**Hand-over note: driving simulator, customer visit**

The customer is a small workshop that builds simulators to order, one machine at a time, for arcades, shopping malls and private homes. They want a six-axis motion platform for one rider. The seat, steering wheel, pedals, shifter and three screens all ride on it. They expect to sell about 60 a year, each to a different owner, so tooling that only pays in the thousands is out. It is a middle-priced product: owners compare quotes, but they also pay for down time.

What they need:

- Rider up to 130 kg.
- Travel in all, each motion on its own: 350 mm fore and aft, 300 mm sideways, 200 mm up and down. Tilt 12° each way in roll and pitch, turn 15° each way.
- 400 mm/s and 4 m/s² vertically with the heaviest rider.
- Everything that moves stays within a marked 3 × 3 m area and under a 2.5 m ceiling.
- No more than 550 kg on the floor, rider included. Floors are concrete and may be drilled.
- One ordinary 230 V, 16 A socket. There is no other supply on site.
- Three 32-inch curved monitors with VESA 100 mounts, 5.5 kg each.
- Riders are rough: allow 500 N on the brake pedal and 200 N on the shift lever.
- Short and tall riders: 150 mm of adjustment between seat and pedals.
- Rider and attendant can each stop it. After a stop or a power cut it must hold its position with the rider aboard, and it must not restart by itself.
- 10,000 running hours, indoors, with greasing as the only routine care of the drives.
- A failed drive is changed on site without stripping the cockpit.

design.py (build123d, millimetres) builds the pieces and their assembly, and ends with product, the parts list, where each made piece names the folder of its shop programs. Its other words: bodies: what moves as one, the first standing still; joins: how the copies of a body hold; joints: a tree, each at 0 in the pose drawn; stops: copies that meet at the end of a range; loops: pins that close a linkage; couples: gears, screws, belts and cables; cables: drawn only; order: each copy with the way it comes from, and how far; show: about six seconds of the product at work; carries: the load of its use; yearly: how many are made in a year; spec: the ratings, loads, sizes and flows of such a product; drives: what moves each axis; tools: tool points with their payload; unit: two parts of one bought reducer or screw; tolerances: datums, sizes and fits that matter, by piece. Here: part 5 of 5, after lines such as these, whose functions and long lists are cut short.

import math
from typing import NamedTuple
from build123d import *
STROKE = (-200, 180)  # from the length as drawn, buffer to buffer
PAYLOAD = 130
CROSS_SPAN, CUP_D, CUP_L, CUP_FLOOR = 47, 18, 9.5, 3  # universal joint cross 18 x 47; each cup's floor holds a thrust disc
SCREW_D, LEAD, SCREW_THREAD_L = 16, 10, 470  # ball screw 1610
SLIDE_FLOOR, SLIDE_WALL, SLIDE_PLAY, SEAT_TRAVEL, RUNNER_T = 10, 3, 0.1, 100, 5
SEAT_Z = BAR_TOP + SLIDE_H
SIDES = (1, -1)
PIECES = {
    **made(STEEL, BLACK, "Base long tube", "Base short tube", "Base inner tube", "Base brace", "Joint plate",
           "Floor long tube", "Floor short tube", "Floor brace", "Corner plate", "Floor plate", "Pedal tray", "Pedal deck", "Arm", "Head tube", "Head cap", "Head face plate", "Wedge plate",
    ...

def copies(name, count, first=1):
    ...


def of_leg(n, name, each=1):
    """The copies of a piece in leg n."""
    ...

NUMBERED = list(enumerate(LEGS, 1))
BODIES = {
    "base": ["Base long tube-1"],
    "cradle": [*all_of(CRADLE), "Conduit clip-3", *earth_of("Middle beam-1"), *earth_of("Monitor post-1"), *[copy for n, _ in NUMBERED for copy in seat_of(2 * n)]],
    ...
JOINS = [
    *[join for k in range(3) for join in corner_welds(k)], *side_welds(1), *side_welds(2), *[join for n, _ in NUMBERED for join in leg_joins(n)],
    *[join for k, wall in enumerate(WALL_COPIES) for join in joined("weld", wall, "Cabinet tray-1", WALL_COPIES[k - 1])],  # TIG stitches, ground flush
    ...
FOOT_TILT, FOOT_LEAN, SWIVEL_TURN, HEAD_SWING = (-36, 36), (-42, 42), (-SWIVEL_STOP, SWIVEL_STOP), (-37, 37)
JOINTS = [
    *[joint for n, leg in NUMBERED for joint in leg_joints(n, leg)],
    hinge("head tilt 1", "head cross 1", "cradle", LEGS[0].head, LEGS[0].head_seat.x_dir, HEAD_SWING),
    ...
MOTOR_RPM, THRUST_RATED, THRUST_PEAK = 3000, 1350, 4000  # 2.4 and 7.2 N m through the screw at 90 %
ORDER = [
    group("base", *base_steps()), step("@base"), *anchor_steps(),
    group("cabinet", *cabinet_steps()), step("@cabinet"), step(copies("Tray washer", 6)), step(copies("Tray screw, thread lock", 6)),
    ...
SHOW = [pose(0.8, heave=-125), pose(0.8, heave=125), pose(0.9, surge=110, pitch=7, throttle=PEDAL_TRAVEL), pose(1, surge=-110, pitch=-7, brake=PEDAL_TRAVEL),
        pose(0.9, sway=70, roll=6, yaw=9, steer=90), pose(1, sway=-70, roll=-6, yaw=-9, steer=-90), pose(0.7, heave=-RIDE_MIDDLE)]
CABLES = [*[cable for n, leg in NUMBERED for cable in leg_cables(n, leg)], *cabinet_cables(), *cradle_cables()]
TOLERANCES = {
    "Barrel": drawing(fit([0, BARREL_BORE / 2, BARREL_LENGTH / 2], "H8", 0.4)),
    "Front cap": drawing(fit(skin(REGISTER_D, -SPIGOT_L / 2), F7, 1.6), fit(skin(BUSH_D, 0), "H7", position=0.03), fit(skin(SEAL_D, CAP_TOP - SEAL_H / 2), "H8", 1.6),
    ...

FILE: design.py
product = {
    "name": "Six-axis motion simulator platform",
    "yearly": 60,
    "pieces": PIECES,
    "bodies": BODIES,
    "joins": JOINS,
    "joints": JOINTS,
    "loops": [{"between": [f"head cross {n}", "cradle"], "at": leg.head + leg.head_seat.x_dir * side * (CROSS_SPAN - CUP_L) / 2, "axis": leg.head_seat.x_dir}
              for n, leg in NUMBERED[1:] for side in SIDES],  # the two journals of each upper cross
    "couples": [{"follows": f"motor {n}", "drive": f"leg {n}", "ratio": -360 / LEAD, "between": [f"Ball screw-{n}", f"Ball nut-{n}"], "unit": True} for n, _ in NUMBERED],
    "stops": [{"joint": f"leg {n}", "at": end, "between": [f"{name}-{n}", buffer]} for n, _ in NUMBERED for end, name, buffer in zip(STROKE, ("Bearing retainer", "Piston"), of_leg(n, "Buffer", 2))]
    + [{"joint": f"swivel {n}", "at": end, "between": [f"Swivel stop pin-{n}", f"Cylinder yoke-{n}"]} for n, _ in NUMBERED for end in SWIVEL_TURN]
    + [{"joint": "seat slide", "at": end, "between": ["Seat runner-1", "Seat slide-1"]} for end in (0, SEAT_TRAVEL)],
    "drives": [{"joint": f"leg {n}", "by": [f"Servo motor stator-{n}", f"Servo motor rotor-{n}"], "rated": THRUST_RATED, "peak": THRUST_PEAK, "speed": MOTOR_RPM / 60 * LEAD, "brake": True} for n, _ in NUMBERED],
    "tools": [{"on": "Seat-1", "at": [0, -300, SEAT_Z + 90], "payload_kg": PAYLOAD}],
    "carries": [{"on": ["Seat-1"], "newtons": 10 * PAYLOAD}],
    "tolerances": TOLERANCES,
    "cables": CABLES,
    "order": ORDER,
    "show": SHOW,
    "spec": {"grams": 310000,
             "volts": 230, "watts": 2400, "mates": [[plate, "VESA 100"] for plate in copies("Monitor plate", 3)]},
}
